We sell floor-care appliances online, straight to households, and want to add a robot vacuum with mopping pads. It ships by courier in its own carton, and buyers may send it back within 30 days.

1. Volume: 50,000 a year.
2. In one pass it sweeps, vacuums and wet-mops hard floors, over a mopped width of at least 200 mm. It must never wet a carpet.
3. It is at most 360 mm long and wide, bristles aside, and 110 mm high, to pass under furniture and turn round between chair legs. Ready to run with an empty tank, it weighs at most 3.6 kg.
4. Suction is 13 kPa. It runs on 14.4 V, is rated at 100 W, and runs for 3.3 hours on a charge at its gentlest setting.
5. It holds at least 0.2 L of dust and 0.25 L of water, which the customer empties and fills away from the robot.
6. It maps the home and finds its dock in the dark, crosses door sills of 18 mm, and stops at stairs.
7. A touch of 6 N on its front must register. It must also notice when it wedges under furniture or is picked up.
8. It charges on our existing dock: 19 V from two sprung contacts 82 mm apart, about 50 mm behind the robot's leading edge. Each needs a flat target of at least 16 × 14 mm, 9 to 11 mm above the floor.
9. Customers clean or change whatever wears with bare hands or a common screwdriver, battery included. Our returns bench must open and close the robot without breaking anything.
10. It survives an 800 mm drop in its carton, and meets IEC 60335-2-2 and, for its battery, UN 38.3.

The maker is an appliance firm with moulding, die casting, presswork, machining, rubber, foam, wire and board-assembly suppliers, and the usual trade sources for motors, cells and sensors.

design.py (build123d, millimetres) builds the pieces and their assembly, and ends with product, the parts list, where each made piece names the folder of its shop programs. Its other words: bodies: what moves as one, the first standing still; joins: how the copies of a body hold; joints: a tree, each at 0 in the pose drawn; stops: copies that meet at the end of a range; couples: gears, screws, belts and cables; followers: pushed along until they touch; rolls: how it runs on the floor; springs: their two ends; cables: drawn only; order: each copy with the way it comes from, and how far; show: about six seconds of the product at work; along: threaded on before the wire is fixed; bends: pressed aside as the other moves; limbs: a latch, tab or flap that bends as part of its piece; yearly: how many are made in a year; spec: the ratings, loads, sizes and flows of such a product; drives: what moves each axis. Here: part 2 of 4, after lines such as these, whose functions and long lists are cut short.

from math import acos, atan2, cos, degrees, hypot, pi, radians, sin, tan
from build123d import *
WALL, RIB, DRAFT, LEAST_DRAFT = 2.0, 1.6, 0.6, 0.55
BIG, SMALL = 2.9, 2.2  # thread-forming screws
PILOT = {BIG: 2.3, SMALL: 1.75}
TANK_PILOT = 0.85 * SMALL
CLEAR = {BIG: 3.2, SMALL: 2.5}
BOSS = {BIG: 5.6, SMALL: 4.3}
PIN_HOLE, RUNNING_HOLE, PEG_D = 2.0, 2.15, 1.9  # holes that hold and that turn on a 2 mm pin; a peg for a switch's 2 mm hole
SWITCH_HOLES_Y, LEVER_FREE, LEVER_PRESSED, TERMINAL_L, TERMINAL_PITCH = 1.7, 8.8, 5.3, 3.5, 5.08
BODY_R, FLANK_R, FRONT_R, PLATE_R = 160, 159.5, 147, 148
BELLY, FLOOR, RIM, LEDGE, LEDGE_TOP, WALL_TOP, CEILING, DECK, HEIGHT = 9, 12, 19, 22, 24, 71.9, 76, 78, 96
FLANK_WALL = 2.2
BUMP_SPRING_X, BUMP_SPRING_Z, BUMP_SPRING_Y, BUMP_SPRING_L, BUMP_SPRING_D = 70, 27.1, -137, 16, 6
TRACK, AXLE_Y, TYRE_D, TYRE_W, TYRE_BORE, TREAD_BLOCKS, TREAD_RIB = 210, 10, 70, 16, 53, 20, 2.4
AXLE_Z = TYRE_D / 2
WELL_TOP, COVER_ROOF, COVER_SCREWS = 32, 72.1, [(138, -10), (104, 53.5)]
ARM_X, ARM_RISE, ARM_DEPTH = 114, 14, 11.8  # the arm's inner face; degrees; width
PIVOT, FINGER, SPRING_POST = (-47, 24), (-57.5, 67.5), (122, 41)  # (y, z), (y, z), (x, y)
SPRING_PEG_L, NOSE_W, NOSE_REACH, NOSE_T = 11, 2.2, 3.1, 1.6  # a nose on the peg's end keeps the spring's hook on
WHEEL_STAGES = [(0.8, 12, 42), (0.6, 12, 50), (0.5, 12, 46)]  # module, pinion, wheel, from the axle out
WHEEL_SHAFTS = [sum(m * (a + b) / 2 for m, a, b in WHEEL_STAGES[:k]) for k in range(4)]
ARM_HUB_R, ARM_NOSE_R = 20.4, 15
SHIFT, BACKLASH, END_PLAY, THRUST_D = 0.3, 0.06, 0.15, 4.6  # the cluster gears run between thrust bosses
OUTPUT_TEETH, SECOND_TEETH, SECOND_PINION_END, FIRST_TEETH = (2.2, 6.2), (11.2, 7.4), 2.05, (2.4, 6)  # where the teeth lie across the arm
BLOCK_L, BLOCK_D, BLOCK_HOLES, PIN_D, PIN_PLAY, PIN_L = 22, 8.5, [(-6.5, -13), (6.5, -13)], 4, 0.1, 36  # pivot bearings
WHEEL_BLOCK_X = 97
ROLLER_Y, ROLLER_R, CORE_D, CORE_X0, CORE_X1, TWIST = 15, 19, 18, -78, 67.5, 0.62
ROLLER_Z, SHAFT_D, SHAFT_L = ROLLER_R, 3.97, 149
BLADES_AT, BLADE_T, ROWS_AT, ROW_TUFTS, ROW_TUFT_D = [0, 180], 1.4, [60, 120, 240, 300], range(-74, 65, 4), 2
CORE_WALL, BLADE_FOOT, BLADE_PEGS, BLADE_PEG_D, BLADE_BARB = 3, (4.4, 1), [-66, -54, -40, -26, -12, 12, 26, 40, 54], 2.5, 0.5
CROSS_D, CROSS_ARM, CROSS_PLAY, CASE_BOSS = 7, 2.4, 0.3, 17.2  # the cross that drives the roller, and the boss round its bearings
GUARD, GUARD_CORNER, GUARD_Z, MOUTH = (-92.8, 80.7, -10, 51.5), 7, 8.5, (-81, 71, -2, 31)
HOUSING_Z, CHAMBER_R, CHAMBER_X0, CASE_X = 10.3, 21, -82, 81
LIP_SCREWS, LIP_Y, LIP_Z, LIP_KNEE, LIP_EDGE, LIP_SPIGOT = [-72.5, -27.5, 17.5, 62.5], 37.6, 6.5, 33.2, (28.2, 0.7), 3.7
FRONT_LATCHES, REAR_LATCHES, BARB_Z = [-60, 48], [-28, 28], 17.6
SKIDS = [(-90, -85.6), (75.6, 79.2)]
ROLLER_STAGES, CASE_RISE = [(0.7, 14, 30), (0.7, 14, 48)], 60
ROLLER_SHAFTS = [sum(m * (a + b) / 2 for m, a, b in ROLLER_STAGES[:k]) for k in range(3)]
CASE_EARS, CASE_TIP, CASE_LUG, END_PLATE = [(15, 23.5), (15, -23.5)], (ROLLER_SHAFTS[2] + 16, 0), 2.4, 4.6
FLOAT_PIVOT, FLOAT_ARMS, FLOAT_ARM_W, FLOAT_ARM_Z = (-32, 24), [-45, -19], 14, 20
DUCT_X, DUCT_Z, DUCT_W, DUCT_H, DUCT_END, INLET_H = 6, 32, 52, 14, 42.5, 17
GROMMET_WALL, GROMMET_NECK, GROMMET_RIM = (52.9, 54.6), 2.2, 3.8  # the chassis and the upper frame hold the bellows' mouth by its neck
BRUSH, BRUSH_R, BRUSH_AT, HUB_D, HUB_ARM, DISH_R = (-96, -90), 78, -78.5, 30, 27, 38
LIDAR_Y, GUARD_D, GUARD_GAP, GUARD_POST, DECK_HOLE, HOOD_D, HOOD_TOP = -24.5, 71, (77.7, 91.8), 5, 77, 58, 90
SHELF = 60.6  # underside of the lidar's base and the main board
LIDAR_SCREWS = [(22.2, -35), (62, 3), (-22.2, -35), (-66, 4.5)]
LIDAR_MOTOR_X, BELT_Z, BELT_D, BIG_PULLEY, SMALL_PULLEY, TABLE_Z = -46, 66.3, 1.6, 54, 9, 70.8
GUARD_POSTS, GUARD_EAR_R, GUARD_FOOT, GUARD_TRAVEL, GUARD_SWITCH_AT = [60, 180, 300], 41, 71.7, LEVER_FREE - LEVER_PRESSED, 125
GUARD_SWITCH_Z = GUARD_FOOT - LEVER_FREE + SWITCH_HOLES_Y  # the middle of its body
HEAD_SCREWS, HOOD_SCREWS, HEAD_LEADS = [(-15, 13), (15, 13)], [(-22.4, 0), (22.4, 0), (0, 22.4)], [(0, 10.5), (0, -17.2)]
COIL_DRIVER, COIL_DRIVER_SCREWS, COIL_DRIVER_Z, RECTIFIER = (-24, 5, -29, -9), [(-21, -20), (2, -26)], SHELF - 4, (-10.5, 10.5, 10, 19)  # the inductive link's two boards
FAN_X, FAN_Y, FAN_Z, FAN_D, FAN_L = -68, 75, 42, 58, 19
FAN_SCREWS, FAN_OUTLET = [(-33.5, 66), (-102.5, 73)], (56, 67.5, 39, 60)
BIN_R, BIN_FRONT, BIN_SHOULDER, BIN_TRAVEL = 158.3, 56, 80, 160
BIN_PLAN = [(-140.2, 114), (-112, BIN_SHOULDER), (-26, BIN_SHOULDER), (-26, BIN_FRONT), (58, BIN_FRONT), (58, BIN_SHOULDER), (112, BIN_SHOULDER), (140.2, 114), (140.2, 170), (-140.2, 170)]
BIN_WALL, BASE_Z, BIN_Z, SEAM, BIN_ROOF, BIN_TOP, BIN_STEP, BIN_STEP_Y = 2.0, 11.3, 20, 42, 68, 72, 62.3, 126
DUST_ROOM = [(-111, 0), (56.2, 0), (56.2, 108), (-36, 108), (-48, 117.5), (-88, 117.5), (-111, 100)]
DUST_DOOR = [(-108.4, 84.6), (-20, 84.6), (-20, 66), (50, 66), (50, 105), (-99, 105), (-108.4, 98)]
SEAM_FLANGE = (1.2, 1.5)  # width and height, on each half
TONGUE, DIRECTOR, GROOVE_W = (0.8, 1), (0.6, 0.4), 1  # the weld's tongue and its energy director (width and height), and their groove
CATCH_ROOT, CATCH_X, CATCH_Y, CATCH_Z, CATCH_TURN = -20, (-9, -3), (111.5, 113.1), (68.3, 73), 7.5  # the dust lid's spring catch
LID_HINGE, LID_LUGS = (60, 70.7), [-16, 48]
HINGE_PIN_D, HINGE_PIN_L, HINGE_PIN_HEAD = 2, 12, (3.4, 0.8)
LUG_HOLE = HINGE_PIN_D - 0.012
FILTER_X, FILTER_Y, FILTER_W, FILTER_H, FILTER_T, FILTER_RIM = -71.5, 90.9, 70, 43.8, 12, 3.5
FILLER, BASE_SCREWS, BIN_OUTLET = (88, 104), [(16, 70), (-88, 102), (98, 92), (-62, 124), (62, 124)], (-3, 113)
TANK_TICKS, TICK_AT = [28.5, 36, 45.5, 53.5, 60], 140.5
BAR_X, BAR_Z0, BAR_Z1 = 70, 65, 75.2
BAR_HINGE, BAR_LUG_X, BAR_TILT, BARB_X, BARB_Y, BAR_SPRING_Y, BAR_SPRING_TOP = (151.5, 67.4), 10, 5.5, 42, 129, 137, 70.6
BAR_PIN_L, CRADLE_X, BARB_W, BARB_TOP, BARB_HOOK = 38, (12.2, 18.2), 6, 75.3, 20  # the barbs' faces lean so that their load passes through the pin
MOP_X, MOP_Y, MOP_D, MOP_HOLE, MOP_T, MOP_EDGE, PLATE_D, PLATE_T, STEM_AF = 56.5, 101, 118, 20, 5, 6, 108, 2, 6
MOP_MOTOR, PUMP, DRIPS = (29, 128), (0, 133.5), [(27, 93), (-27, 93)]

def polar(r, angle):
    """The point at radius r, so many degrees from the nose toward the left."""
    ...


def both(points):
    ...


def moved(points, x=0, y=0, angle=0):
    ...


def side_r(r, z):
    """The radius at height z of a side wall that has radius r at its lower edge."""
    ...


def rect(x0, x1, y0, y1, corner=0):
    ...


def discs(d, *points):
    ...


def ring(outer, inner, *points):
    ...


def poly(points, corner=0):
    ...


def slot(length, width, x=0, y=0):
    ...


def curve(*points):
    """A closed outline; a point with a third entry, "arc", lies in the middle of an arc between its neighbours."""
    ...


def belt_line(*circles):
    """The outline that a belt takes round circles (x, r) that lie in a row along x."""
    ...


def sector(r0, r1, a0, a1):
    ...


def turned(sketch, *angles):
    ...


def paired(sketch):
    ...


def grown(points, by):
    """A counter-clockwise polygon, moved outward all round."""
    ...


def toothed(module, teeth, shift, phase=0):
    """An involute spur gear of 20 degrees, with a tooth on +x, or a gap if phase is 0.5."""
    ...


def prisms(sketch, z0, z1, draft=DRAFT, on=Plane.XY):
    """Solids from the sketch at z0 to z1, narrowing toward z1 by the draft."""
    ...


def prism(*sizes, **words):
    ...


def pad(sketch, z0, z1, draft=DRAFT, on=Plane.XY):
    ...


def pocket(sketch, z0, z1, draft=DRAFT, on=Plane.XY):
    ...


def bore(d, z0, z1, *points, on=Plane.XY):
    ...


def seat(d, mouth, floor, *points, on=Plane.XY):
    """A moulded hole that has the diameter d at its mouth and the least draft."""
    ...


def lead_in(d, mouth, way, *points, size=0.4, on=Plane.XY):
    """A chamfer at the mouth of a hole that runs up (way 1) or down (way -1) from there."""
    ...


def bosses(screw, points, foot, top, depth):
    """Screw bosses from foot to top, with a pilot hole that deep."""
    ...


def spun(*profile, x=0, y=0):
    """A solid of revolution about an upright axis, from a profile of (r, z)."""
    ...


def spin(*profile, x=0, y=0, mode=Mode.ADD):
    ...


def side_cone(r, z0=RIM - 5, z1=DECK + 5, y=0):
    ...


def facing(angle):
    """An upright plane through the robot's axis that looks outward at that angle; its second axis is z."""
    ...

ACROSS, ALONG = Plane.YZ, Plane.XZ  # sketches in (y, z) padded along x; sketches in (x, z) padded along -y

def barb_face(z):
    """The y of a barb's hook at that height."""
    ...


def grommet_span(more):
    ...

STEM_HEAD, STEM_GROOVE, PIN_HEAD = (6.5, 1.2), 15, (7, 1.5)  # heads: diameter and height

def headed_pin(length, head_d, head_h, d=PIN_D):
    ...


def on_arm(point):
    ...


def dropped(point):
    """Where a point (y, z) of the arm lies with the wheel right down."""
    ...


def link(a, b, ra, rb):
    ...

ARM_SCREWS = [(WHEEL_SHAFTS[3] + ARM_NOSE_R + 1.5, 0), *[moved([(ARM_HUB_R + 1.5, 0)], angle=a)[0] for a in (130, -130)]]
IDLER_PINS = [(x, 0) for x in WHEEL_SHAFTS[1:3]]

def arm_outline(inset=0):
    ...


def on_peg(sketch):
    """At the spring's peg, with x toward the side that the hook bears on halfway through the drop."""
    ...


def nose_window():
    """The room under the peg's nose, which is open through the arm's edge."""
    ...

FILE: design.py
def make_left_arm():
    motor, pivot, finger = (WHEEL_SHAFTS[3], 0), on_arm(PIVOT), on_arm(FINGER)
    with BuildPart() as part:
        pad(arm_outline() + discs(5, *ARM_SCREWS), 0, ARM_DEPTH)
        pad(link(motor, pivot, 13, 4.6), 0, 2.6, 0)
        pad(link(motor, finger, 9, 3.4), 0, 4.2)
        pad(discs(8.6, pivot), 0, 8.5)
        pad(discs(4, finger), 0, SPRING_PEG_L)  # peg for the spring's hook
        pad(on_peg(rect(0, NOSE_REACH, -NOSE_W / 2, NOSE_W / 2)), 0, SPRING_PEG_L)
        add(nose_window(), mode=Mode.SUBTRACT)
        pocket(arm_outline(1.7), ARM_DEPTH, RIB)
        for pin, end in zip(IDLER_PINS, (SECOND_PINION_END, FIRST_TEETH[0])):
            pad(discs(THRUST_D, pin), RIB, end - END_PLAY, 0)
        pad(discs(19.6), 0, -5)
        pad(discs(4.3, *IDLER_PINS), 0, -2.4, 0)
        pad(discs(8.6, pivot), 0, WHEEL_BLOCK_X + BLOCK_L / 2 + 0.3 - ARM_X)
        pad(discs(4.2, finger), 0, -7.4)  # finger for the lift switch and the drop stop
        seat(16, -5, 0)  # for a 688 bearing
        bore(13, 0, RIB)
        bore(6.4, 0, RIB, motor)
        bore(2.7, 0, RIB, (motor[0], 8.5), (motor[0], -8.5))
        bore(PIN_HOLE, -1.1, FIRST_TEETH[0], *IDLER_PINS)
        seat(PIN_D, -5.7, 0, pivot)
        seat(PIN_D + 0.06, 8.5, 0, pivot)
        seat(PILOT[SMALL] + 0.05, ARM_DEPTH, ARM_DEPTH - 9, *ARM_SCREWS)
        lead_in(16, -5, 1)
        lead_in(PIN_D, -5.7, 1, pivot)
        for pin, end in zip(IDLER_PINS, (SECOND_PINION_END, FIRST_TEETH[0])):
            lead_in(PIN_HOLE, end - END_PLAY, -1, pin, size=0.3)
    return part.part


def make_right_arm():
    with BuildPart() as part:
        mirror(make_left_arm(), Plane.XZ)
    return part.part


def make_arm_lid():
    with BuildPart() as part:
        pad(arm_outline(0.12) + discs(5.2, *ARM_SCREWS), 0, RIB, 0)
        pad((arm_outline(1.85) - arm_outline(3)) & (rect(-30, -6, -30, 30) + rect(WHEEL_SHAFTS[3] + 2, 90, -30, 30)), 0, -1.2, 0)
        pad(discs(9.4), RIB, 3.1, 0)
        pad(discs(5, *IDLER_PINS), RIB, 2.6, 0)
        pad(discs(THRUST_D, IDLER_PINS[0]), 0, SECOND_TEETH[0] + END_PLAY - ARM_DEPTH, 0)
        bore(6.2, 0, 1.9)
        bore(2.05, -1, 1.3, *IDLER_PINS)
        lead_in(6.2, 0, 1, size=0.3)
        for pin, mouth in zip(IDLER_PINS, (SECOND_TEETH[0] + END_PLAY - ARM_DEPTH, 0)):
            lead_in(2.05, mouth, 1, pin, size=0.3)
        bore(CLEAR[SMALL], 0, RIB, *ARM_SCREWS)
    return part.part


def make_output_gear():
    module, _, teeth = WHEEL_STAGES[0]
    with BuildPart() as part:
        pad(toothed(module, teeth, -SHIFT, 0.5), *OUTPUT_TEETH, 0)
        pocket(ring(module * teeth - 6.5, 10), OUTPUT_TEETH[1], sum(OUTPUT_TEETH) / 2, 0)
        pad(discs(10.4), OUTPUT_TEETH[0], 0)
        pad(discs(8.1), 0, -5, LEAST_DRAFT)
        pad(discs(7.98) & rect(-3, 3, -5, 5), -5, -11.9)
        pad(discs(6.2), OUTPUT_TEETH[1], ARM_DEPTH - 0.2)
        pad(discs(6), ARM_DEPTH - 0.2, ARM_DEPTH + 1.6, 0)
        for end in (0, -1):
            chamfer(part.faces().sort_by(Axis.Z)[end].edges(), 0.3)
        pocket(discs(3.4), ARM_DEPTH + 1.6, -1.6)
        seat(PILOT[BIG] + 0.05, -11.9, -3)
    return part.part


def make_cluster_gear(wheel, pinion, wheel_z, pinion_z):
    """A wheel and a pinion in one, running on a 2 mm pin."""
    with BuildPart() as part:
        pad(toothed(wheel[0], wheel[2], -SHIFT, 0.5), *wheel_z, 0)
        pocket(ring(wheel[0] * wheel[2] - 5.5, 6), wheel_z[0], (wheel_z[0] + wheel_z[1]) / 2, 0)
        pad(toothed(pinion[0], pinion[1], SHIFT), wheel_z[1], pinion_z, 0)
        bore(RUNNING_HOLE, wheel_z[0], pinion_z)
    return part.part


def make_second_gear():
    return make_cluster_gear(WHEEL_STAGES[1], WHEEL_STAGES[0], SECOND_TEETH, SECOND_PINION_END)


def make_first_gear():
    return make_cluster_gear(WHEEL_STAGES[2], WHEEL_STAGES[1], FIRST_TEETH, ARM_DEPTH - END_PLAY)


PINION_W, KNURL = 4.5, 0.08  # the motors are ordered with straight-knurled shafts, which stand this much over the reamed bores


def make_pinion(stage, hole):
    with BuildPart() as part:
        pad(toothed(stage[0], stage[1], SHIFT), 0, PINION_W, 0)
        bore(hole, 0, PINION_W)
    return part.part


def make_wheel_pinion():
    return make_pinion(WHEEL_STAGES[2], MOTORS["370"][3])


def make_wheel():
    """Its origin is in the middle of the tread; +z is the side of the arm."""
    half = TYRE_W / 2
    with BuildPart() as part:
        for side in (1, -1):
            pad(discs(TYRE_BORE), 0, side * half)
        pocket(discs(TYRE_BORE - 3.4), half, -3.4)
        pocket(discs(TYRE_BORE - 3.4), -half, -5)
        add([prism(turned(rect(4.5, TYRE_BORE / 2 - 1, -0.6, 0.6), a), -3.4, -0.6, 1.5) for a in range(0, 360, 60)])
        pad(discs(10.6), -3.4, 4)
        pocket(discs(8.12) & rect(-3.06, 3.06, -5, 5), 4, -3.4)
        bore(CLEAR[BIG], -5, -3.4)
    return part.part


def make_tyre():
    half, step = TYRE_W / 2, 360 / TREAD_BLOCKS
    groove = poly([(TYRE_D / 2 - 1.5, -1), (TYRE_D / 2 + 1, -1.6), (TYRE_D / 2 + 1, 1.6), (TYRE_D / 2 - 1.5, 1)])
    wedge = Pos(TYRE_D / 2 - 5, 0) * poly([(-1, -1.9), (1.5, 0), (-1, 1.9)], 0.4)  # these voids let the tread give
    chevron = Pos(TYRE_D / 2 - 4, 0) * poly([(-1.2, -2.2), (-0.3, -2.2), (0.7, 0), (-0.3, 2.2), (-1.2, 2.2), (-0.3, 0)])
    with BuildPart() as part:
        for side, start in ((1, 0), (-1, step / 2)):
            angles = [start + k * step + step / 4 + 90 + ARM_RISE for k in range(TREAD_BLOCKS)]
            pad(discs(TYRE_D), 0, side * half)
            pocket(discs(TYRE_BORE), 0, side * half)
            pocket(turned(groove, *angles), side * TREAD_RIB / 2, side * half, -DRAFT)
            pocket(turned(wedge, *[a + step / 2 for a in angles]), side * half, side * 1.5)
            pocket(turned(chevron, *angles), side * half, side * (half - 2))
    return part.part


def make_pivot_block():
    """A plain bearing for a pivot pin. Two forks in the chassis set its barrel square, and two screws hold its foot."""
    with BuildPart() as part:
        pad(discs(BLOCK_D), -BLOCK_L / 2, BLOCK_L / 2, 0, ACROSS)
        pad(rect(-BLOCK_L / 2 + 0.6, BLOCK_L / 2 - 0.6, -17, -1, 2), 0, 2.5, 0)
        pad(poly([(-1, 2), (-1, 4), (-4, 4), (-15, 2.6), (-15, 2)]), -1, 1, 0, ACROSS)
        bore(PIN_D + PIN_PLAY, -BLOCK_L / 2, BLOCK_L / 2, on=ACROSS)
        for way in (1, -1):
            lead_in(PIN_D + PIN_PLAY, -way * BLOCK_L / 2, way, on=ACROSS)
        bore(CLEAR[BIG], 0, 2.5, *BLOCK_HOLES)
    return part.part


def make_pivot_pin():
    with BuildPart() as part:
        headed_pin(PIN_L, *PIN_HEAD)
    return part.part


COVER_FRONT = dropped(FINGER)[0] + 2.1
LIFT_SWITCH = (102.4, COVER_FRONT + LEVER_PRESSED - SWITCH_HOLES_Y)


def cover_openings():
    return prisms(rect(95.1, 131.4, COVER_FRONT - 5, 47.5) + rect(90, 96, COVER_FRONT - 5, -16), WELL_TOP, COVER_ROOF)


def make_left_cover():
    with BuildPart() as part:
        pad(rect(93.3, 133.2, COVER_FRONT - 0.5, 49.3, 1.5), WELL_TOP, COVER_ROOF + 1.7)
        pad(link((132, COVER_SCREWS[0][1]), COVER_SCREWS[0], 4.5, 3.6) + link((COVER_SCREWS[1][0], 48.5), COVER_SCREWS[1], 4.5, 3.6), WELL_TOP, WELL_TOP + 1.8, 0)
        add(cover_openings(), mode=Mode.SUBTRACT)
        pad(rect(109.8, 112.6, COVER_FRONT - 0.05, COVER_FRONT + 8), COVER_ROOF, FINGER[1] - 2.5)  # drop stop
        pad(rect(114.1, 118, AXLE_Y - 1, AXLE_Y + 1) + rect(114.1, 115.9, AXLE_Y - 1, AXLE_Y + 9), COVER_ROOF, AXLE_Z + ARM_HUB_R + 1.72)  # top stop
        pad(discs(6.4, SPRING_POST), COVER_ROOF, COVER_ROOF - 1.1, 0)  # this cup steadies the spring's post
        pocket(discs(4.2, SPRING_POST), COVER_ROOF - 1.1, COVER_ROOF, 25)
        pad(discs(PEG_D, *[(LIFT_SWITCH[0] + s * 3.25, LIFT_SWITCH[1] + SWITCH_HOLES_Y) for s in (1, -1)]), COVER_ROOF, COVER_ROOF - 5, 0)
        bore(CLEAR[BIG], WELL_TOP, WELL_TOP + 1.8, *COVER_SCREWS)
    return part.part


def make_right_cover():
    with BuildPart() as part:
        mirror(make_left_cover(), Plane.YZ)
    return part.part


HOOKS = (FINGER[0] + 2, SPRING_POST[1] - 1.5)  # y where the wheel's spring meets its peg and its post
WHEEL_SPRING = dict(wire=0.8, outer=6.5, active_coils=68, free_length=58.5, fitted_length=HOOKS[1] - HOOKS[0], ends="hooks")
BUMP_SPRING = dict(wire=0.45, outer=BUMP_SPRING_D, active_coils=11, free_length=21, fitted_length=BUMP_SPRING_L, ends="closed")
BAR_SPRING = dict(wire=0.5, outer=6, active_coils=5, free_length=12.2, fitted_length=round(BAR_SPRING_TOP - BIN_STEP, 1), ends="closed")
GUARD_SPRING = dict(wire=0.4, outer=6, active_coils=6, free_length=12.5, fitted_length=round(GUARD_FOOT - SHELF - RIB, 1), ends="closed")


def make_spring(sizes):
    with BuildPart() as part:
        pad(ring(sizes["outer"], sizes["outer"] - 2 * sizes["wire"]), 0, sizes["fitted_length"], 0)
    return part.part


# ---------------------------------------------------------------- roller module
def case_frame():
    """At the roller's axis, on the housing's end: x toward the motor, z outward."""
    return Plane((CASE_X, ROLLER_Y, ROLLER_Z), x_dir=(0, cos(radians(CASE_RISE)), sin(radians(CASE_RISE))), z_dir=(1, 0, 0)).location


def off_case(point):
    return tuple((case_frame() * Pos(*point)).position)[1:]


def chamber(wall):
    """The brush chamber, grown by that wall."""
    r, y, z = CHAMBER_R + wall, ROLLER_Y, ROLLER_Z
    on = lambda angle: (y + r * cos(radians(angle)), z + r * sin(radians(angle)))
    section = curve((y - r - 0.12, HOUSING_Z), (40.8 + wall, HOUSING_Z), (40.7 + wall, 17.3 + wall / 2), on(12 + 1.5 * wall), (*on(100), "arc"), on(179))
    ends = prism(rect(CHAMBER_X0 - wall, CASE_X - 3.6 + wall, -20, 60), HOUSING_Z, 50)
    return prism(section, -100, 100, 0, ACROSS) & ends


def duct_outline(wall, height=DUCT_H, wider=0):
    floor = DUCT_Z - DUCT_H / 2
    return rect(*grommet_span(wall + wider), floor - wall, floor + height + wall, 2 + wall)


def float_arms(inset=0):
    return Sketch() + [rect(x - FLOAT_ARM_W / 2 + inset, x + FLOAT_ARM_W / 2 - inset, FLOAT_PIVOT[0] + (4 if inset else -9), -8.5 if inset else -4) for x in FLOAT_ARMS]

def make_roller_housing():
    y, z = ROLLER_Y, ROLLER_Z
    ears = [off_case(p) for p in CASE_EARS]
    with BuildPart() as part:
        add(chamber(RIB))
        pad(rect(CHAMBER_X0 - 10, CHAMBER_X0, y - 8.7, y + 8.7), HOUSING_Z, z + 8.7)
        plate = poly([(-5, HOUSING_Z), (46, HOUSING_Z), (45.8, 23.5), (36, 31), (26, 38.2), (18, 43), (6, 47.3), (-1.5, 47.3), (-4.7, 30)])
        add(prism(plate, CASE_X - END_PLATE, CASE_X, 0, ACROSS) & prism(rect(CASE_X - END_PLATE, CASE_X + 5, -20, 60), HOUSING_Z, 50))
        pad(duct_outline(1.5), -DUCT_END, -y - 3, -DRAFT, ALONG)
        pad(float_arms(), FLOAT_ARM_Z, 28)
        pad(float_arms() & rect(-100, 100, -8.4, 0), FLOAT_ARM_Z, HOUSING_Z)
        pocket(float_arms(1.7), 28, 21.8)
        pocket(Sketch() + [rect(x - 8, x + 8, FLOAT_PIVOT[0] - 10, FLOAT_PIVOT[0] - 4) for x in FLOAT_ARMS], 28, 22.4)
        pad(Sketch() + [rect(x - 3.5, x + 3.5, *span) for row, span in ((FRONT_LATCHES, (-8.5, -7)), (REAR_LATCHES, (41.5, 43.2))) for x in row], HOUSING_Z, BARB_Z - 0.1)
        add(chamber(0), mode=Mode.SUBTRACT)
        pocket(rect(CHAMBER_X0 - 8.4, CHAMBER_X0 + 1, y - 7.2, y + 7.2), HOUSING_Z, z + 7.1)
        pocket(rect(CHAMBER_X0 - 8.9, CHAMBER_X0 - 8, y - 1.5, y + 1.5), HOUSING_Z, z + 2)  # clears the gate mark on the bearing holder
        pocket(duct_outline(0), -DUCT_END, -y - 1, DRAFT, ALONG)
        half = CASE_BOSS / 2 + 0.1
        pocket(discs(2 * half, (y, z)) + poly([(y - half, z), (y - half - 0.15, HOUSING_Z), (y + half + 0.15, HOUSING_Z), (y + half, z)]), CASE_X - 6, CASE_X, 0, ACROSS)
        bore(PILOT[SMALL], CASE_X - END_PLATE - 0.2, CASE_X, *ears, on=ACROSS)
        bore(4.1, CASE_X - 1.8, CASE_X, off_case((ROLLER_SHAFTS[1], 0)), on=ACROSS)
        bore(PIN_D - 0.06, FLOAT_ARMS[0] - 8, FLOAT_ARMS[1] + 8, FLOAT_PIVOT, on=ACROSS)
    return part.part


def case_outline(inset=0):
    return belt_line(*[(x, r - inset) for x, r in zip(ROLLER_SHAFTS, (13.4, 19.9, 13.5))])


def case_lugs():
    return Sketch() + [link(inner, ear, 3.4, 2.7) for inner, ear in zip([(15, 17), (15, -17), (CASE_TIP[0] - 5, 0)], [*CASE_EARS, CASE_TIP])]


CASE_SPLIT, CASE_DEPTH, ROLLER_TEETH, IDLER_TEETH = 6, 11.8, (2, 5.6), (9.8, 6.2)


def make_gear_case():
    idler, motor = (ROLLER_SHAFTS[1], 0), (ROLLER_SHAFTS[2], 0)
    with BuildPart() as part:
        pad(case_outline() + case_lugs(), 0, CASE_SPLIT)
        pocket(case_outline(1.5), CASE_SPLIT, 1.5)
        pad(discs(CASE_BOSS), 0, -10)
        pad(discs(4, idler), -1.6, 1.8, 0)
        for mouth, way in ((-10, 1), (1.5, -1)):  # for two 687 bearings
            seat(14, mouth, mouth + 5 * way)
            lead_in(14, mouth, way, size=0.3)
        bore(11.8, -5, -3.5)
        bore(10.1, 0, 1.5, motor)
        bore(2.7, 0, 1.5, (motor[0], 8), (motor[0], -8))
        bore(PIN_HOLE, -0.9, 1.8, idler)
        lead_in(PIN_HOLE, 1.8, -1, idler, size=0.3)
        seat(CLEAR[SMALL] + 0.1, CASE_SPLIT, 0, *CASE_EARS)
        seat(PILOT[SMALL] + 0.05, CASE_SPLIT, 0, CASE_TIP)
    return part.part


def make_gear_case_lid():
    depth, idler = CASE_DEPTH - CASE_SPLIT, (ROLLER_SHAFTS[1], 0)
    with BuildPart() as part:
        pad(case_outline(0.06), 0, depth)
        pad(case_lugs(), 0, RIB, 0)
        pad(discs(4.8, *CASE_EARS), RIB, CASE_LUG, 0)
        pocket(case_outline(1.5), 0, depth - 1.5)
        pad(discs(THRUST_D, idler), depth - 1.5, IDLER_TEETH[0] + END_PLAY - CASE_SPLIT, 0)
        bore(2.05, 0, depth - 0.65, idler)
        lead_in(2.05, IDLER_TEETH[0] + END_PLAY - CASE_SPLIT, 1, idler, size=0.3)
        bore(CLEAR[SMALL], 0, CASE_LUG, *CASE_EARS, CASE_TIP)
    return part.part


def cross(play=0):
    half, reach = (CROSS_ARM + play) / 2, CROSS_D
    return turned(rect(-reach, reach, -half, half), 0, 90) & discs(CROSS_D - 0.1 + play)


def make_roller_gear():
    module, _, teeth = ROLLER_STAGES[0]
    with BuildPart() as part:
        pad(toothed(module, teeth, -SHIFT, 0.5), *ROLLER_TEETH, 0)
        pocket(ring(15, 8), ROLLER_TEETH[1], sum(ROLLER_TEETH) / 2, 0)
        pad(discs(8.8), ROLLER_TEETH[0], 1.5, 0)
        pad(discs(CROSS_D + 0.14), 1.5, -5, LEAST_DRAFT)
        pad(discs(CROSS_D + 0.014), -5, -7.2, 0)  # a straight land for the second bearing, and a taper that leads it on
        pad(discs(CROSS_D + 0.014), -7.2, -10.2, 0.9)
        pad(cross(), -10.2, -16.5)
        chamfer(part.faces().sort_by(Axis.Z)[0].edges(), 0.3)
        seat(3.4, ROLLER_TEETH[1], -8.5)
    return part.part


def make_roller_idler():
    return make_cluster_gear(ROLLER_STAGES[1], ROLLER_STAGES[0], IDLER_TEETH, 1.8 + END_PLAY)


def make_roller_pinion():
    return make_pinion(ROLLER_STAGES[1], MOTORS["385"][3])


def twist(x):
    """The tangent of the angle by which a row of the roller is turned there."""
    return TWIST * (1 - 2 * abs(x) / -CORE_X0)


def tuft_places():
    """About the roller's axis; z points along the tuft."""
    return [Location((x, 0, 0), (row - degrees(atan2(twist(x), 1)), 0, 0)) for row in ROWS_AT for x in ROW_TUFTS]


def blade_root(x):
    """The (y, z) at which a blade stands on the core."""
    return moved([(0, CORE_D / 2)], angle=-degrees(atan2(twist(x), 1)))[0]


def core_holes():
    """Each hole: its place, with z out of its mouth, its diameter and its depth."""
    pegs = [Rot(row, 0, 0) * Pos(x, blade_root(x)[0], CORE_D / 2) for row in BLADES_AT for x in BLADE_PEGS]
    return [(place * Pos(0, 0, CORE_D / 2), ROW_TUFT_D, CORE_WALL + 0.5) for place in tuft_places()] + [(place, BLADE_PEG_D, CORE_WALL + 3) for place in pegs]


def make_roller_core():
    with BuildPart() as part:
        pad(ring(CORE_D, CORE_BORE), CORE_X0, CORE_X1, 0, ACROSS)
        add([place * prism(discs(d), 0, -depth, 0) for place, d, depth in core_holes()], mode=Mode.SUBTRACT)
    return part.part


CORE_BORE = CORE_D - 2 * CORE_WALL
CAP_SPIGOT, SHAFT_SEAT = CORE_BORE - 0.05, SHAFT_D + 0.12  # with room for the cement


def make_drive_cap():
    """Its cross socket flares, so that the roller tilts down and pulls off once the guard is out."""
    with BuildPart() as part:
        pad(discs(CORE_D + 3), 0, WALL, 0)
        pad(discs(CAP_SPIGOT), 0, -9, LEAST_DRAFT)
        pad(discs(CAP_SPIGOT), WALL, 3.2, 0)
        pocket(ring(CAP_SPIGOT - 2.6, SHAFT_SEAT + 2.6), -9, -5.6)
        pocket(cross(CROSS_PLAY - 0.1), 0, 3.2, -7)
        pocket(cross(CROSS_PLAY - 0.1), 0, -4, LEAST_DRAFT)
        seat(SHAFT_SEAT, -9, -5.6)
    return part.part


def make_idle_cap():
    with BuildPart() as part:
        pad(discs(CORE_D + 3), 0, WALL, 0)
        pad(discs(CAP_SPIGOT), 0, -9, LEAST_DRAFT)
        pad(discs(6.4), WALL, 4.6)
        pocket(discs(CAP_SPIGOT - 3.2), -9, 0)
        seat(SHAFT_SEAT, 0, 2.3)
        seat(SHAFT_SEAT, 4.6, 2.3)
    return part.part


def make_roller_shaft():
    with BuildPart() as part:
        pad(discs(SHAFT_D), 0, SHAFT_L, 0)
        chamfer(part.edges().filter_by(GeomType.CIRCLE), 0.4)
    return part.part


def make_bearing_holder():
    """. It slips into the housing's end, and the guard holds it there."""
    with BuildPart() as part:
        pad(poly([(-7.1, HOUSING_Z - ROLLER_Z), (7.1, HOUSING_Z - ROLLER_Z), (6.9, 7), (-6.9, 7)], 2.5), 0, 7, 1)
        seat(9, 0, 4)  # for a 684 bearing
        lead_in(9, 0, 1, size=0.3)
        seat(6.6, 4, 5.5)
    return part.part


def twisted(section, reach=0):
    """A solid along a V-shaped row; section(x) gives its corners (y, z) there."""
    return Solid.make_loft([Wire.make_polygon([(x, y, z) for y, z in section(x)]) for x in (CORE_X0 + 0.5 - reach, 0, CORE_X1 - 0.5 + reach)], ruled=True)


def make_roller_blade():
    """It is drawn unbent."""
    slab = lambda width: twisted(lambda x: [(z * twist(x) + s * width / 2, z) for s, z in ((-1, 5), (1, 5), (1, ROLLER_R + 2), (-1, ROLLER_R + 2))])
    sleeve = lambda outer: prism(ring(outer, CORE_D), -90, 90, 0, ACROSS)
    hollow, r = prism(discs(CORE_BORE), -90, 90, 0, ACROSS), BLADE_PEG_D / 2
    with BuildPart() as part:
        add(slab(BLADE_T) & sleeve(2 * ROLLER_R))
        add(slab(BLADE_FOOT[0]) & sleeve(CORE_D + 2 * BLADE_FOOT[1]))
        for x in BLADE_PEGS:
            y, z = blade_root(x)
            under = (CORE_BORE ** 2 / 4 - (abs(y) + r) ** 2) ** 0.5
            add(spun((0, under), (r, under), (r, z + 1), (0, z + 1), x=x, y=y) & prism(discs(CORE_D + BLADE_FOOT[1]), -90, 90, 0, ACROSS))
            add(spun((0, under - 1.6), (r - 0.4, under - 1.6), (r + BLADE_BARB, under - 0.3), (r + BLADE_BARB, z), (0, z), x=x, y=y) & hollow)
    return part.part


def make_roller_tuft():
    """Bought as filament, folded round a staple and driven into its hole."""
    with BuildPart() as part:
        pad(discs(ROW_TUFT_D + 0.04), CORE_BORE / 2 + 0.2, ROLLER_R - 0.05, 0)
    return part.part


def latch_arms():
    """Each arm of the guard: x, the y of its face, the way its barb points, and the heights of the barb's root and tip. The rear barbs slope, so that a pull of 19 N frees them."""
    return [(x, -8.6, 1, BARB_Z, BARB_Z) for x in FRONT_LATCHES] + [(x, 43.3, -1, BARB_Z - 0.25, BARB_Z + 0.7) for x in REAR_LATCHES]


def make_roller_guard():
    screws = [(x, LIP_Y) for x in LIP_SCREWS]
    with BuildPart() as part:
        pad(rect(*GUARD, GUARD_CORNER) - (discs(MOP_D + 1, *both([(MOP_X, MOP_Y)])) & rect(-100, 100, 42.4, 60)), GUARD_Z, HOUSING_Z, 0)  # it drops past the mops' edges
        pad(Sketch() + [rect(*span, MOUTH[2], 42, 1.6) for span in SKIDS], GUARD_Z, GUARD_Z - 1.2, 40)
        pad(rect(MOUTH[0] - 4, MOUTH[1] + 4, -6, 41.6, 1.5), GUARD_Z, LIP_Z, 4)
        pocket(rect(MOUTH[0] - 2.2, MOUTH[1] + 2.2, -4.2, 39.8), HOUSING_Z, LIP_Z + 1.7, 0)
        pad(discs(BOSS[SMALL], *screws), LIP_Z + 1.7, HOUSING_Z + 2, 0.8)
        pad(Sketch() + [rect(x - 2, x + 2, y, 40.4) for x, y in screws], LIP_Z + 1.7, HOUSING_Z)
        pocket(rect(*MOUTH, 1), LIP_Z, LIP_Z + 1.7, 0)
        pocket(rect(-17, 17, 44.5, 49.5, 2), GUARD_Z, GUARD_Z + 0.5, 0)  # finger dent
        pad(discs(LIP_SPIGOT, *screws), LIP_Z, LIP_Z - 1)  # the strip is screwed against these
        for x, y, way, root, tip in latch_arms():
            arm = poly([(y - way * 1.5, HOUSING_Z), (y - way * 0.1, HOUSING_Z), (y, root), (y + way * 0.65, tip), (y + way * 0.65, tip + 0.4), (y - way * 0.2, tip + 2.4), (y - way * 1.15, tip + 2.4)])
            add(prism(arm, x - 4, x + 4, 0, ACROSS) & prism(rect(x - 3, x + 3, y - 3, y + 3), HOUSING_Z, 21))
            pocket(rect(x - 3.1, x + 3.1, y - way * 0.14, y + way * 1.4), GUARD_Z, HOUSING_Z, 1)
        seat(PILOT[SMALL] + 0.07, LIP_Z - 1, HOUSING_Z + 2, *screws)
    return part.part


def make_floor_lip():
    under = LIP_Z - 1.2  # the strip squeezes it to 1
    with BuildPart() as part:
        pad(poly([(41.2, LIP_Z), (LIP_KNEE, LIP_Z), LIP_EDGE, (29, 0.1), (LIP_KNEE + 0.5, under), (41.2, under)]), MOUTH[0] + 0.5, MOUTH[1] - 0.5, 0, ACROSS)
        bore(LIP_SPIGOT + 0.2, under, LIP_Z, *[(x, LIP_Y) for x in LIP_SCREWS])
    return part.part


STRIP_T, STRIP_W = 0.6, 7.2


def make_lip_strip():
    with BuildPart() as part:
        pad(rect(MOUTH[0], MOUTH[1], -STRIP_W / 2, STRIP_W / 2, 1), 0, STRIP_T, 0)
        bore(CLEAR[SMALL], 0, STRIP_T, *[(x, 0) for x in LIP_SCREWS])
    return part.part


FOLD_WALL, FOLD_DEPTH, FOLD_WING, WING_WALL = 1.2, 5, 5, 0.7  # the fold is thin, and reaches further out at its sides, which the float shears
BELLOWS = [  # y, how far the bore and the skin stand off the duct's bore, that bore's height, and how much further the two stand off at the sides
    (DUCT_END - 3.5, 1.4, 1.4 + FOLD_WALL, DUCT_H, 0, WING_WALL), (DUCT_END, 1.4, 1.4 + FOLD_WALL, DUCT_H, 0, WING_WALL),
    (47.4, FOLD_DEPTH, FOLD_DEPTH + FOLD_WALL, (DUCT_H + INLET_H) / 2, FOLD_WING, FOLD_WING + WING_WALL), (GROMMET_WALL[0] - 1, 0.4, 0.4 + FOLD_WALL, INLET_H, 0, WING_WALL),
    (GROMMET_WALL[0], 0.4, 1.7, INLET_H, 0, 0), (GROMMET_WALL[1] + 0.9, 0.4, 1.7, INLET_H, 0, 0), (BIN_FRONT, 0.9, 2.2, INLET_H, 0, 0), (BIN_FRONT + 0.6, 1.5, 1.6, INLET_H, 0, 0)]


def bellows_skin(share):
    """Its bore (0), its outside (1), or what lies between."""
    between = lambda inner, outer: inner + share * (outer - inner)
    return Solid.make_loft([ALONG.offset(-y) * duct_outline(between(inner, outer), height, between(*sides)).wire() for y, inner, outer, height, *sides in BELLOWS], ruled=True)


def make_bellows():
    """a cuff on the duct, a fold that takes up the float, a grommet that stays in the bay's wall, and a lip that the container bends back by 0.5."""
    front, back = GROMMET_WALL
    with BuildPart() as part:
        add(bellows_skin(1))
        pad(duct_outline(GROMMET_NECK, INLET_H), -front, -back, 0, ALONG)
        for y0, y1 in ((front - 1, front), (back, back + 0.9)):
            pad(duct_outline(GROMMET_RIM, INLET_H), -y0, -y1, 0, ALONG)
        add(bellows_skin(0), mode=Mode.SUBTRACT)
    return part.part


# ---------------------------------------------------------------- side brush
HUB_Z, TUFT_D, TUFT_HOLE, TUFT_DEPTH, TUFTS_AT = 8.6, 4.2, 4.1, 9, [90, 210, 330]


def make_brush_hub(drilled=True):
    with BuildPart() as part:
        spin((0, 5.4), (8, 5.4), (12.6, 6.5, "arc"), (HUB_D / 2, HUB_Z), (HUB_D / 2 - 0.5, 14), (HUB_D / 2 - 2.3, 14), (HUB_D / 2 - 2.8, 9.6), (4.9, 9.6), (4.6, 19.5), (0, 19.5))
        for angle in TUFTS_AT:
            pad(discs(6.4, (0, HUB_Z)), HUB_ARM, 12.6, -1, facing(angle))
            pad(discs(7.6, (0, HUB_Z)), HUB_ARM, HUB_ARM - 1.6, 0, facing(angle))
            if drilled:
                bore(TUFT_HOLE, HUB_ARM, HUB_ARM - TUFT_DEPTH, (0, HUB_Z), on=facing(angle))
        pocket(ring(14, 11), 5.4, 6.4, 0)
        pocket(discs(6), 5.4, 10.5)
        pocket(rect(-2.36, 2.36, -2.36, 2.36), 19.5, 12.5, 0.5)
        bore(2.7, 10.5, 12.5)
    return part.part


def make_tuft():
    """Bought."""
    with BuildPart() as part:
        pad(discs(TUFT_D, (0, HUB_Z)), HUB_ARM - TUFT_DEPTH, HUB_ARM + 1, 0, ACROSS)
        rods = []
        for k in range(12):
            root = Vector(HUB_ARM + 0.3, (k - 5.5) * 0.27, HUB_Z + (k % 3 - 1) * 0.85)
            tip = Vector(*moved([(BRUSH_R, 0)], angle=(k - 5.5) * 1.3)[0], 0.4 + k % 3 * 0.85)
            rods.append(Solid.make_cylinder(0.38, (tip - root).length, Plane(root, z_dir=tip - root)))
        add(rods)
    return part.part


# ---------------------------------------------------------------- lidar; its origin is on its axis, at the floor
def make_lidar_base():
    top, motor = SHELF + RIB, (LIDAR_MOTOR_X, 0)
    posts = [polar(GUARD_EAR_R, a) for a in GUARD_POSTS]
    tray = lambda inset: belt_line((LIDAR_MOTOR_X, 15 - inset), (0, 37 - inset))
    with BuildPart() as part:
        pad(tray(0) + [link((0.5 * x, 0.5 * y), (x, y), 7, 3.8) for x, y in LIDAR_SCREWS + posts] + turned(rect(-8.2, 8.2, -45.8, -30, 1), GUARD_SWITCH_AT), SHELF, top, 0)
        pad(turned(rect(-8.2, 8.2, -45.8, -36.4, 1), GUARD_SWITCH_AT), top, GUARD_SWITCH_Z)  # the guard's switch stands in this pocket, with its terminals through the floor
        pocket(turned(rect(-6.5, 6.5, -44.1, -38.1), GUARD_SWITCH_AT), GUARD_SWITCH_Z, GUARD_SWITCH_Z - 3.25)
        pocket(turned(rect(-5.8, 5.8, -42.6, -39.6), GUARD_SWITCH_AT), SHELF, top, 0)
        pad(tray(0.1) - tray(1.5) - discs(7.4, *posts), top, top + 2.4, 1.5)
        pad(turned(rect(-2, 2, -35.6, -33.9), 0, 150, 215), top, GUARD_FOOT - GUARD_TRAVEL)
        pad(Sketch() + [sector(19, 20.2, a, a + (12 if a else 6)) for a in range(0, 360, 24)], top, top + 2.8, 0)  # teeth for the angle gate
        pad(discs(19.5), top, top + 1, 0)
        pad(discs(16.95), top + 1, top + 6, LEAST_DRAFT)  # for a 6803 bearing, bonded
        chamfer([edge for edge in part.edges().filter_by(GeomType.CIRCLE) if abs(edge.center().Z - top - 6) < 0.01 and edge.radius < 9], 0.3)
        pocket(discs(13.6), top + 6, top)
        bosses(SMALL, posts, top, GUARD_FOOT + 1.5, 9)
        bosses(SMALL, COIL_DRIVER_SCREWS, SHELF, COIL_DRIVER_Z, SHELF - COIL_DRIVER_Z + RIB)
        bore(4, SHELF, top)
        bore(6.4, SHELF, top, motor)
        bore(2.2, SHELF, top, (motor[0], 8), (motor[0], -8))
        bore(CLEAR[SMALL], SHELF, top, *LIDAR_SCREWS)
    return part.part


def belt_groove(pitch):
    """The points of a pulley's groove, from below."""
    r, half = pitch / 2, BELT_D / 2
    return [(r + 0.6, BELT_Z - half - 0.35), (r, BELT_Z - half), (r - half, BELT_Z, "arc"), (r, BELT_Z + half), (r + 0.6, BELT_Z + half + 0.35)]


def make_turntable():
    under, shoulder, r = TABLE_Z - RIB, SHELF + RIB + 6, BIG_PULLEY / 2
    with BuildPart() as part:
        spin((1.5, TABLE_Z), (1.5, under), (11.9, under), (12, shoulder), (13.025, shoulder), (13.075, shoulder - 4.8), (14.6, shoulder - 4.8), (14.7, under), (r - 2.1, under), (r - 2, BELT_Z - 2),
             (r + 0.6, BELT_Z - 2), *belt_groove(BIG_PULLEY), (r + 0.6, under), (HOOD_D / 2, under), (HOOD_D / 2, TABLE_Z))
        pad(discs(BOSS[SMALL], *HEAD_SCREWS), under, under - 3.7)
        seat(PILOT[SMALL] + 0.05, under - 3.7, TABLE_Z, *HEAD_SCREWS)
        bore(CLEAR[SMALL], TABLE_Z, under, *HOOD_SCREWS, HEAD_LEADS[1])
        pocket(link((0, 5.5), HEAD_LEADS[0], 1.2, 1.2), TABLE_Z, under, 0)  # the coil's lead lies in this slot
    return part.part


SMALL_PULLEY_H = 4


def make_lidar_pulley():
    """. Its origin is in the belt's plane."""
    r, half, hole = SMALL_PULLEY / 2 + 0.6, SMALL_PULLEY_H / 2, MOTORS["300"][3] / 2
    with BuildPart() as part:
        spin((hole, -half), (r, -half), *[(p[0], p[1] - BELT_Z, *p[2:]) for p in belt_groove(SMALL_PULLEY)], (r, half), (hole, half))
    return part.part


def make_lidar_belt():
    """Drawn as fitted, stretched by 9%."""
    with BuildPart() as part:
        path = belt_line((LIDAR_MOTOR_X, SMALL_PULLEY / 2), (0, BIG_PULLEY / 2)).wire()
        sweep(Plane(path @ 0, z_dir=path % 0) * discs(BELT_D), path)
    return part.part


def hood_window(more=0):
    foot, head, top = 19.8 + more, 19.4 + more, 86.6 + more
    return prism(poly([(-foot, TABLE_Z - 1), (foot, TABLE_Z - 1), (head, top), (-head, top)], 0.8 + more), 12, 35, 0, ALONG)


def make_lidar_hood():
    with BuildPart() as part:
        pad(discs(HOOD_D), TABLE_Z, HOOD_TOP, 1.5)
        fillet(part.edges().sort_by(Axis.Z)[-1], 1.2)
        pad(discs(HOOD_D + 1), TABLE_Z, DECK + 1, 1.5)  # a step, which rises to frame the window
        add(prism(discs(HOOD_D + 1), TABLE_Z, HOOD_TOP, 1.5) & hood_window(1.4))
        pocket(discs(HOOD_D - 2 * RIB), TABLE_Z, HOOD_TOP - RIB, 1.5)
        add(hood_window(), mode=Mode.SUBTRACT)
        bosses(SMALL, HOOD_SCREWS, HOOD_TOP - RIB, TABLE_Z, 17)
    return part.part


def guard_gaps():
    """The three gaps between the guard's posts."""
    edge = radians(60) - GUARD_POST / GUARD_D
    rows = [(r * cos(edge), r * sin(edge)) for r in (31, 70)]
    return [Solid.make_loft([facing(angle + 60).offset(d) * rect(-w, w, *GUARD_GAP, 1.5).wire() for d, w in rows], ruled=True) for angle in GUARD_POSTS]


def make_lidar_guard():
    r, ears = GUARD_D / 2, [polar(GUARD_EAR_R, a) for a in GUARD_POSTS]
    with BuildPart() as part:
        pad(discs(GUARD_D + 0.8), GUARD_FOOT, HEIGHT, 1)
        fillet(part.edges().sort_by(Axis.Z)[-1], 0.8)
        pad(Sketch() + [link((0.8 * x, 0.8 * y), (x, y), 5.5, 4) for x, y in ears] + turned(rect(1, 7.5, -43.5, -33, 1), GUARD_SWITCH_AT), GUARD_FOOT, GUARD_FOOT + 1.5, 0)
        pocket(discs(GUARD_D - 3.1), GUARD_FOOT, HEIGHT - 1.8)
        add(guard_gaps(), mode=Mode.SUBTRACT)
        pocket(turned(rect(r - 4.6, r - 2.2, -0.5, 0.5), *range(0, 360, 5)), HEIGHT, HEIGHT - 0.25, 0)
        bore(BOSS[SMALL] + 0.4, GUARD_FOOT, GUARD_FOOT + 1.5, *ears)
    return part.part


# ---------------------------------------------------------------- exhaust
DUCT_NECK = [v + 0.3 * way for v, way in zip(FAN_OUTLET, (1, -1, 1, -1))]  # stretched over the blower's outlet
DUCT_ROWS = [(-99, DUCT_NECK, 1), (-104, DUCT_NECK, 1), (-134.6, (52, 76.4, 29.8, 60.8), 2), (-152, (40, 76.8, 29.4, 61), 2)]  # x, the bore's y and z, and its corner
FOAM_T, FOAM_H, FOAM_ARC, FOAM_AT, FOAM_Z, FOAM_RIM = 3, 39, 16, -113, 45, 3.5
FOAM_R, DUCT_END_R = side_r(FLANK_R - FLANK_WALL, FOAM_Z) - FOAM_T, FLANK_R - FLANK_WALL - 0.7 * FOAM_T


def make_exhaust_duct():
    skin = lambda wall: Solid.make_loft([ACROSS.offset(x) * rect(y0 - wall, y1 + wall, z0 - wall, z1 + wall, corner + wall).wire() for x, (y0, y1, z0, z1), corner in DUCT_ROWS], ruled=True)
    with BuildPart() as part:
        add(skin(1.2))
        add(skin(0), mode=Mode.SUBTRACT)
        add(side_cone(DUCT_END_R), mode=Mode.INTERSECT)
    return part.part


def make_exhaust_foam():
    """A frame that seals the duct's mouth to the flank, and leaves the grille open. Drawn at the nose."""
    window = FOAM_ARC / 2 - degrees(FOAM_RIM / (FOAM_R + FOAM_T / 2))
    with BuildPart() as part:
        pad(sector(FOAM_R, FOAM_R + FOAM_T, -FOAM_ARC / 2, FOAM_ARC / 2), -FOAM_H / 2, FOAM_H / 2, 0)
        pocket(sector(FOAM_R - 1, FOAM_R + FOAM_T + 1, -window, window), FOAM_RIM - FOAM_H / 2, FOAM_H / 2 - FOAM_RIM, 0)
    return part.part


FAN_SEAL, FAN_NECK = (44, 30, 4), 2.5  # squeezed by 1.5 against the container


def make_fan_seal():
    with BuildPart() as part:
        pad(ring(*FAN_SEAL[:2]), 0, FAN_SEAL[2], 0)
    return part.part


# ---------------------------------------------------------------- container
def bin_plan(inset=0):
    face = (poly(grown(BIN_PLAN, -inset)) & discs(2 * (BIN_R - inset))).face()
    return Sketch([face.fillet_2d(1.2, face.vertices())])


def bin_rooms():
    """The dust room and the water tank."""
    return (bin_plan(BIN_WALL) & poly(DUST_ROOM)) + (bin_plan(BIN_WALL) - poly(grown(DUST_ROOM, BIN_WALL)))


def seam_band(width):
    """A band along the middle of the outer walls and of the wall between the rooms, which ends beside the two ports."""
    near, far = (BIN_WALL - width) / 2, (BIN_WALL + width) / 2
    between = (poly(grown(DUST_ROOM, far)) - poly(grown(DUST_ROOM, near))) & bin_plan(BIN_WALL / 2) & rect(-150, 150, BIN_SHOULDER, 170)
    ports = rect(*grommet_span(near + 0.3), 50, 60) + rect(FAN_X - FAN_SEAL[1] / 2 - near, FAN_X + FAN_SEAL[1] / 2 + near, 75, 85)
    return bin_plan(near) - bin_plan(far) + between - ports


def seam_flange():
    """The welder's horn and anvil bear on it."""
    return sector(BIN_R - 1, BIN_R + SEAM_FLANGE[0], 128.5, 231.5)


def bin_ports():
    """The inlet from the roller and the outlet to the fan."""
    inlet = poly([(DUCT_X - DUCT_W / 2, DUCT_Z - DUCT_H / 2), (DUCT_X + DUCT_W / 2, DUCT_Z - DUCT_H / 2), (DUCT_X + DUCT_W / 2 + 0.3, SEAM), (DUCT_X - DUCT_W / 2 - 0.3, SEAM)])
    return [prism(inlet, -BIN_FRONT + 2, -BIN_FRONT - 3, 0, ALONG), prism(discs(FAN_SEAL[1], (FAN_X, FAN_Z)), -BIN_SHOULDER + 2, -BIN_SHOULDER - 3, 0, ALONG)]


def tank_ticks(z0, z1, draft):
    return [prism(rect(-2, 2, z - 0.3, z + 0.3), BIN_R - abs(z - SEAM) * tan(radians(draft)) - 0.15, 160, 0, facing(TICK_AT)) for z in TANK_TICKS if z0 < z < z1]


def make_bin_bottom():
    floor, (x, y) = BIN_Z + BIN_WALL, MOP_MOTOR
    with BuildPart() as part:
        pad(bin_plan(), SEAM, BIN_Z)
        pad(seam_flange(), SEAM, SEAM - SEAM_FLANGE[1], 0)
        pocket(bin_rooms(), SEAM, floor)
        add(bin_ports() + tank_ticks(BIN_Z, SEAM, DRAFT), mode=Mode.SUBTRACT)
        # dry towers over the motors and the pump, the filter's guides, blind bosses and the water outlet
        pad(discs(29.2, (x, y), (-x, y)), floor, 53)
        pad(discs(19.6, PUMP), floor, 44.8)
        pocket(discs(25.8, (x, y), (-x, y)), BIN_Z, 51.3)
        pocket(discs(16.2, PUMP), BIN_Z, 43.1)
        side = (FILTER_W / 2 + 0.2, FILTER_W / 2 + 2.3)
        guide = rect(*side, BIN_SHOULDER + 2.5 - FILTER_Y, FILTER_T / 2 + 2.1) + rect(FILTER_W / 2 - 3.5, side[1], FILTER_T / 2, FILTER_T / 2 + 2.1)
        pad(Pos(FILTER_X, FILTER_Y) * paired(guide), floor, floor + FILTER_H, LEAST_DRAFT)
        pad(Pos(FILTER_X, FILTER_Y) * paired(rect(*side, BIN_SHOULDER + 1.5 - FILTER_Y, BIN_SHOULDER + 3.7 - FILTER_Y)), floor, SEAM, LEAST_DRAFT)
        pad(discs(4.8, *BASE_SCREWS), floor, floor + 7.5)
        pad(discs(8.4, BIN_OUTLET), floor, floor + 1, 0)
        bore(TANK_PILOT, BIN_Z, floor + 6, *BASE_SCREWS)
        bore(4.2, BIN_Z, floor + 1, BIN_OUTLET)
        bore(5.6, BIN_Z, BIN_Z + 1.3, BIN_OUTLET)  # for a 4 x 1 O-ring, squeezed by 20%
        lead_in(5.6, BIN_Z, 1, BIN_OUTLET, size=0.3)
        tip = SEAM + TONGUE[1]
        pad(seam_band(TONGUE[0]), SEAM, tip, 0)
        pad(seam_band(DIRECTOR[0]), tip, tip + DIRECTOR[1], 30)
    return part.part


def bin_lugs():
    """Each hinge lug: x, the (y, z) of its pin, the height that it stands on, and its hole."""
    return [(x, LID_HINGE, BIN_ROOF, LUG_HOLE) for x in LID_LUGS] + [(x, BAR_HINGE, BIN_STEP, RUNNING_HOLE) for x in (-BAR_LUG_X, BAR_LUG_X)]

def make_bin_top():
    lean = 1.2
    with BuildPart() as part:
        pad(bin_plan(), SEAM, BIN_TOP, lean)
        pad(seam_flange(), SEAM, SEAM + SEAM_FLANGE[1], 0)
        add(prism(discs(2 * 156), BIN_TOP, BIN_STEP) - prism(rect(-170, 170, 0, BIN_STEP_Y), BIN_ROOF, SEAM, -DRAFT), mode=Mode.SUBTRACT)
        pocket(rect(-BAR_X - 0.6, BAR_X + 0.6, 136, 170), BIN_TOP, BAR_Z0)
        pocket(rect(-BAR_X - 0.45, BAR_X + 0.45, 137, BAR_HINGE[0] + 0.5), BAR_Z0, BAR_Z0 - 1.2, 0)
        add([room - prism(rect(-150, 150, BIN_STEP_Y - BIN_WALL, 170), BIN_STEP - BIN_WALL, BIN_ROOF, -DRAFT) for room in prisms(bin_rooms(), SEAM, BIN_ROOF - BIN_WALL, lean)], mode=Mode.SUBTRACT)
        add(bin_ports() + tank_ticks(SEAM, BIN_TOP, lean), mode=Mode.SUBTRACT)
        # the weld's groove, the dust door, the ledge for its catch, the filler, pegs for the release bar's springs, and lugs for the bar and the lid
        pocket(seam_band(GROOVE_W), SEAM, SEAM + TONGUE[1], 0)
        edge, under = CATCH_Y[1] + 0.3, LID_HINGE[1] + 0.1
        ledge = poly([(edge + 1.2, BIN_ROOF - 1), (edge + 3.4, BIN_ROOF - 1), (edge + 3.3, under + 2.2), (edge + 1.2, under + 2.2), (edge, under + 0.5), (edge, under), (edge + 1.2, under)])
        add(prism(ledge, *CATCH_X, 0, ACROSS) & prism(rect(*CATCH_X, edge - 1, edge + 5), BIN_ROOF - 1, CEILING))
        pocket(poly(DUST_DOOR, 1.5) + discs(14, FILLER), BIN_ROOF, BIN_ROOF - BIN_WALL, 0)
        pad(discs(4, *both([(BARB_X, BAR_SPRING_Y)])), BIN_STEP, BIN_STEP + 2.5, 0)
        for x, (y, z), foot, hole in bin_lugs():
            add(prism(discs(4.6, (y, z)) + poly([(y - 2.4, foot), (y + 2.4, foot), (y + 2.3, z), (y - 2.3, z)]), x - 3, x + 3, 0, ACROSS) & prism(rect(x - 2, x + 2, y - 4, y + 4), foot, CEILING))
            bore(hole, x - 2, x + 2, (y, z), on=ACROSS)
    return part.part


LID_Z, GASKET_W, GASKET_T = BIN_ROOF + 1, 3.2, 1.5


def make_dust_lid():
    y, z = LID_HINGE
    knuckles = [(LID_LUGS[0] + 2.2, LID_LUGS[0] + 11), (LID_LUGS[1] - 11, LID_LUGS[1] - 2.2)]
    with BuildPart() as part:
        pad(poly(grown(DUST_DOOR, 3.3), 3) + rect(CATCH_ROOT - 18, CATCH_ROOT, 100, 114, 1), LID_Z, z, 0)
        for end in CATCH_Z:  # a finger pushes this arm's end forward, with 3 N, and its nose leaves the ledge
            pad(rect(CATCH_ROOT - 8, CATCH_X[1] + 7, *CATCH_Y), z, end, 0)
        pad(poly([(CATCH_Y[1], CATCH_Z[0]), (CATCH_Y[1] + 1.3, z - 0.6), (CATCH_Y[1] + 1.3, z), (CATCH_Y[1], z)]), *CATCH_X, 0, ACROSS)
        pad(poly(grown(DUST_DOOR, -0.45), 2) - poly(grown(DUST_DOOR, -1.75), 1), LID_Z, LID_Z - 3, 0)
        for x0, x1 in knuckles:
            pad(discs(4.6, LID_HINGE) + rect(y, y + 4, LID_Z, z), x0, x1, 0, ACROSS)
            bore(RUNNING_HOLE, x0, x1, LID_HINGE, on=ACROSS)
    return part.part


def make_hinge_pin():
    """For the dust lid; its knurl sits in the container's lug."""
    with BuildPart() as part:
        headed_pin(HINGE_PIN_L, *HINGE_PIN_HEAD, HINGE_PIN_D)
    return part.part


def make_lid_gasket():
    with BuildPart() as part:
        pad(poly(grown(DUST_DOOR, GASKET_W), 3) - poly(DUST_DOOR, 1.5), 0, GASKET_T, 0)
    return part.part


FILTER_GASKET_T = 4


def filter_rim(inset=0):
    return -FILTER_W / 2 + inset, FILTER_W / 2 - inset, inset, FILTER_H - inset


def make_filter_gasket():
    """It lies round the outlet to the fan, and the filter's frame squeezes it by 30%."""
    with BuildPart() as part:
        pad(rect(*filter_rim(), 2) - rect(*filter_rim(FILTER_RIM), 2), 0, FILTER_GASKET_T, 0)
    return part.part


INLET_FLAP = (DUCT_W + 5, 24, 0.5)


def make_inlet_flap():
    """. The air lifts it; at rest it keeps the dust in."""
    with BuildPart() as part:
        pad(rect(-INLET_FLAP[0] / 2, INLET_FLAP[0] / 2, 0, INLET_FLAP[1], 2), 0, INLET_FLAP[2], 0)
    return part.part


def make_filler_plug():
    with BuildPart() as part:
        spin((0, 0), (5.4, 0), (5.4, -3.6), (6.7, -3.6), (7.6, -2.3), (7.25, -BIN_WALL), (7.25, 0), (9, 0), (9, 1.4), (0, 1.4))
        pad(slot(14, 7, -8, 0), 0, 1.4, 0)
        bore(0.8, 0, 1.4)  # air comes in here as the pump draws water
    return part.part


def make_bar_pin():
    with BuildPart() as part:
        pad(discs(HINGE_PIN_D), 0, BAR_PIN_L, 0)
        chamfer(part.edges().filter_by(GeomType.CIRCLE), 0.3)
    return part.part


def bar_windows():
    """down through the web onto the cradles, and up through the arms under the hooks."""
    (y, z), r = BAR_HINGE, HINGE_PIN_D / 2
    cradle = curve((y - 2.8, BAR_Z0 + 0.6), (y - 1.1, z - r + 0.35), (y - 0.76, z - r + 0.35), (y + 0.42, z - 0.91, "arc"), (y + r, z), (y + r + 0.1, BAR_SPRING_TOP + RIB), (y - 2.9, BAR_SPRING_TOP + RIB))
    root = barb_face(BAR_SPRING_TOP + RIB)
    hook = poly([(root - 0.05, BAR_SPRING_TOP), (root, BAR_SPRING_TOP + RIB), (barb_face(BARB_TOP), BARB_TOP), (root + 1.7, BARB_TOP), (root + 1.8, BAR_SPRING_TOP)])
    return [prism(section, s * x0, s * x1, 0, ACROSS) for s in (1, -1) for section, x0, x1 in ((cradle, CRADLE_X[0] - 0.1, CRADLE_X[1] + 0.1), (hook, BARB_X - BARB_W / 2 - 0.1, BARB_X + BARB_W / 2 + 0.1))]


def bar_web():
    return rect(-BARB_X, BARB_X, 140, 160) & discs(2 * 156.8)


def make_release_bar():
    """Pressing its upper edge inward lowers the two barbs. It is pressed down onto its springs and slid forward, until its cradles click onto the pin."""
    (y, z), top, within = BAR_HINGE, BAR_SPRING_TOP + RIB, discs(2 * 157)
    with BuildPart() as part:
        pad(discs(2 * side_r(FLANK_R + 0.3, BAR_Z0)) & rect(-BAR_X, BAR_X, 136, 170), BAR_Z0, BAR_Z1, 1.5)
        pocket(discs(2 * 155.4), BAR_Z1, BAR_Z0)
        # two hollow arms with their barbs, a web between them, a saddle on the pin, two cradles under it, and a wall at each of its ends
        pad(paired(rect(BARB_X - 4.8, BARB_X + 4.8, BARB_Y - 2, 155)) & within, BAR_Z0, top)
        pocket(paired(rect(BARB_X - 3.4, BARB_X + 3.4, BARB_Y - 0.4, 148.6)), BAR_Z0, BAR_SPRING_TOP)
        barb = poly([(BARB_Y - 1.9, top), (barb_face(top), top), (barb_face(BARB_TOP), BARB_TOP), (barb_face(BARB_TOP) - 0.6, BARB_TOP)])
        add([prism(barb, s * BARB_X - BARB_W / 2, s * BARB_X + BARB_W / 2, 0, ACROSS) for s in (1, -1)])
        pad(paired(rect(*CRADLE_X, y - 2.8, 157) + rect(BAR_PIN_L / 2 + 0.3, BAR_PIN_L / 2 + 1.7, y - 2.6, 157)) & within, BAR_SPRING_TOP, BAR_Z0)
        pad(rect(-1, 1, y - 1.5, 157), BAR_SPRING_TOP, z + HINGE_PIN_D / 2, 0)
        pad(bar_web(), BAR_SPRING_TOP, top, 0)
        add(bar_windows(), mode=Mode.SUBTRACT)
    return part.part


BASE_FLOOR = BASE_Z + BIN_WALL
MOP_DRIVE_L = hypot(MOP_X - MOP_MOTOR[0], MOP_MOTOR[1] - MOP_Y)
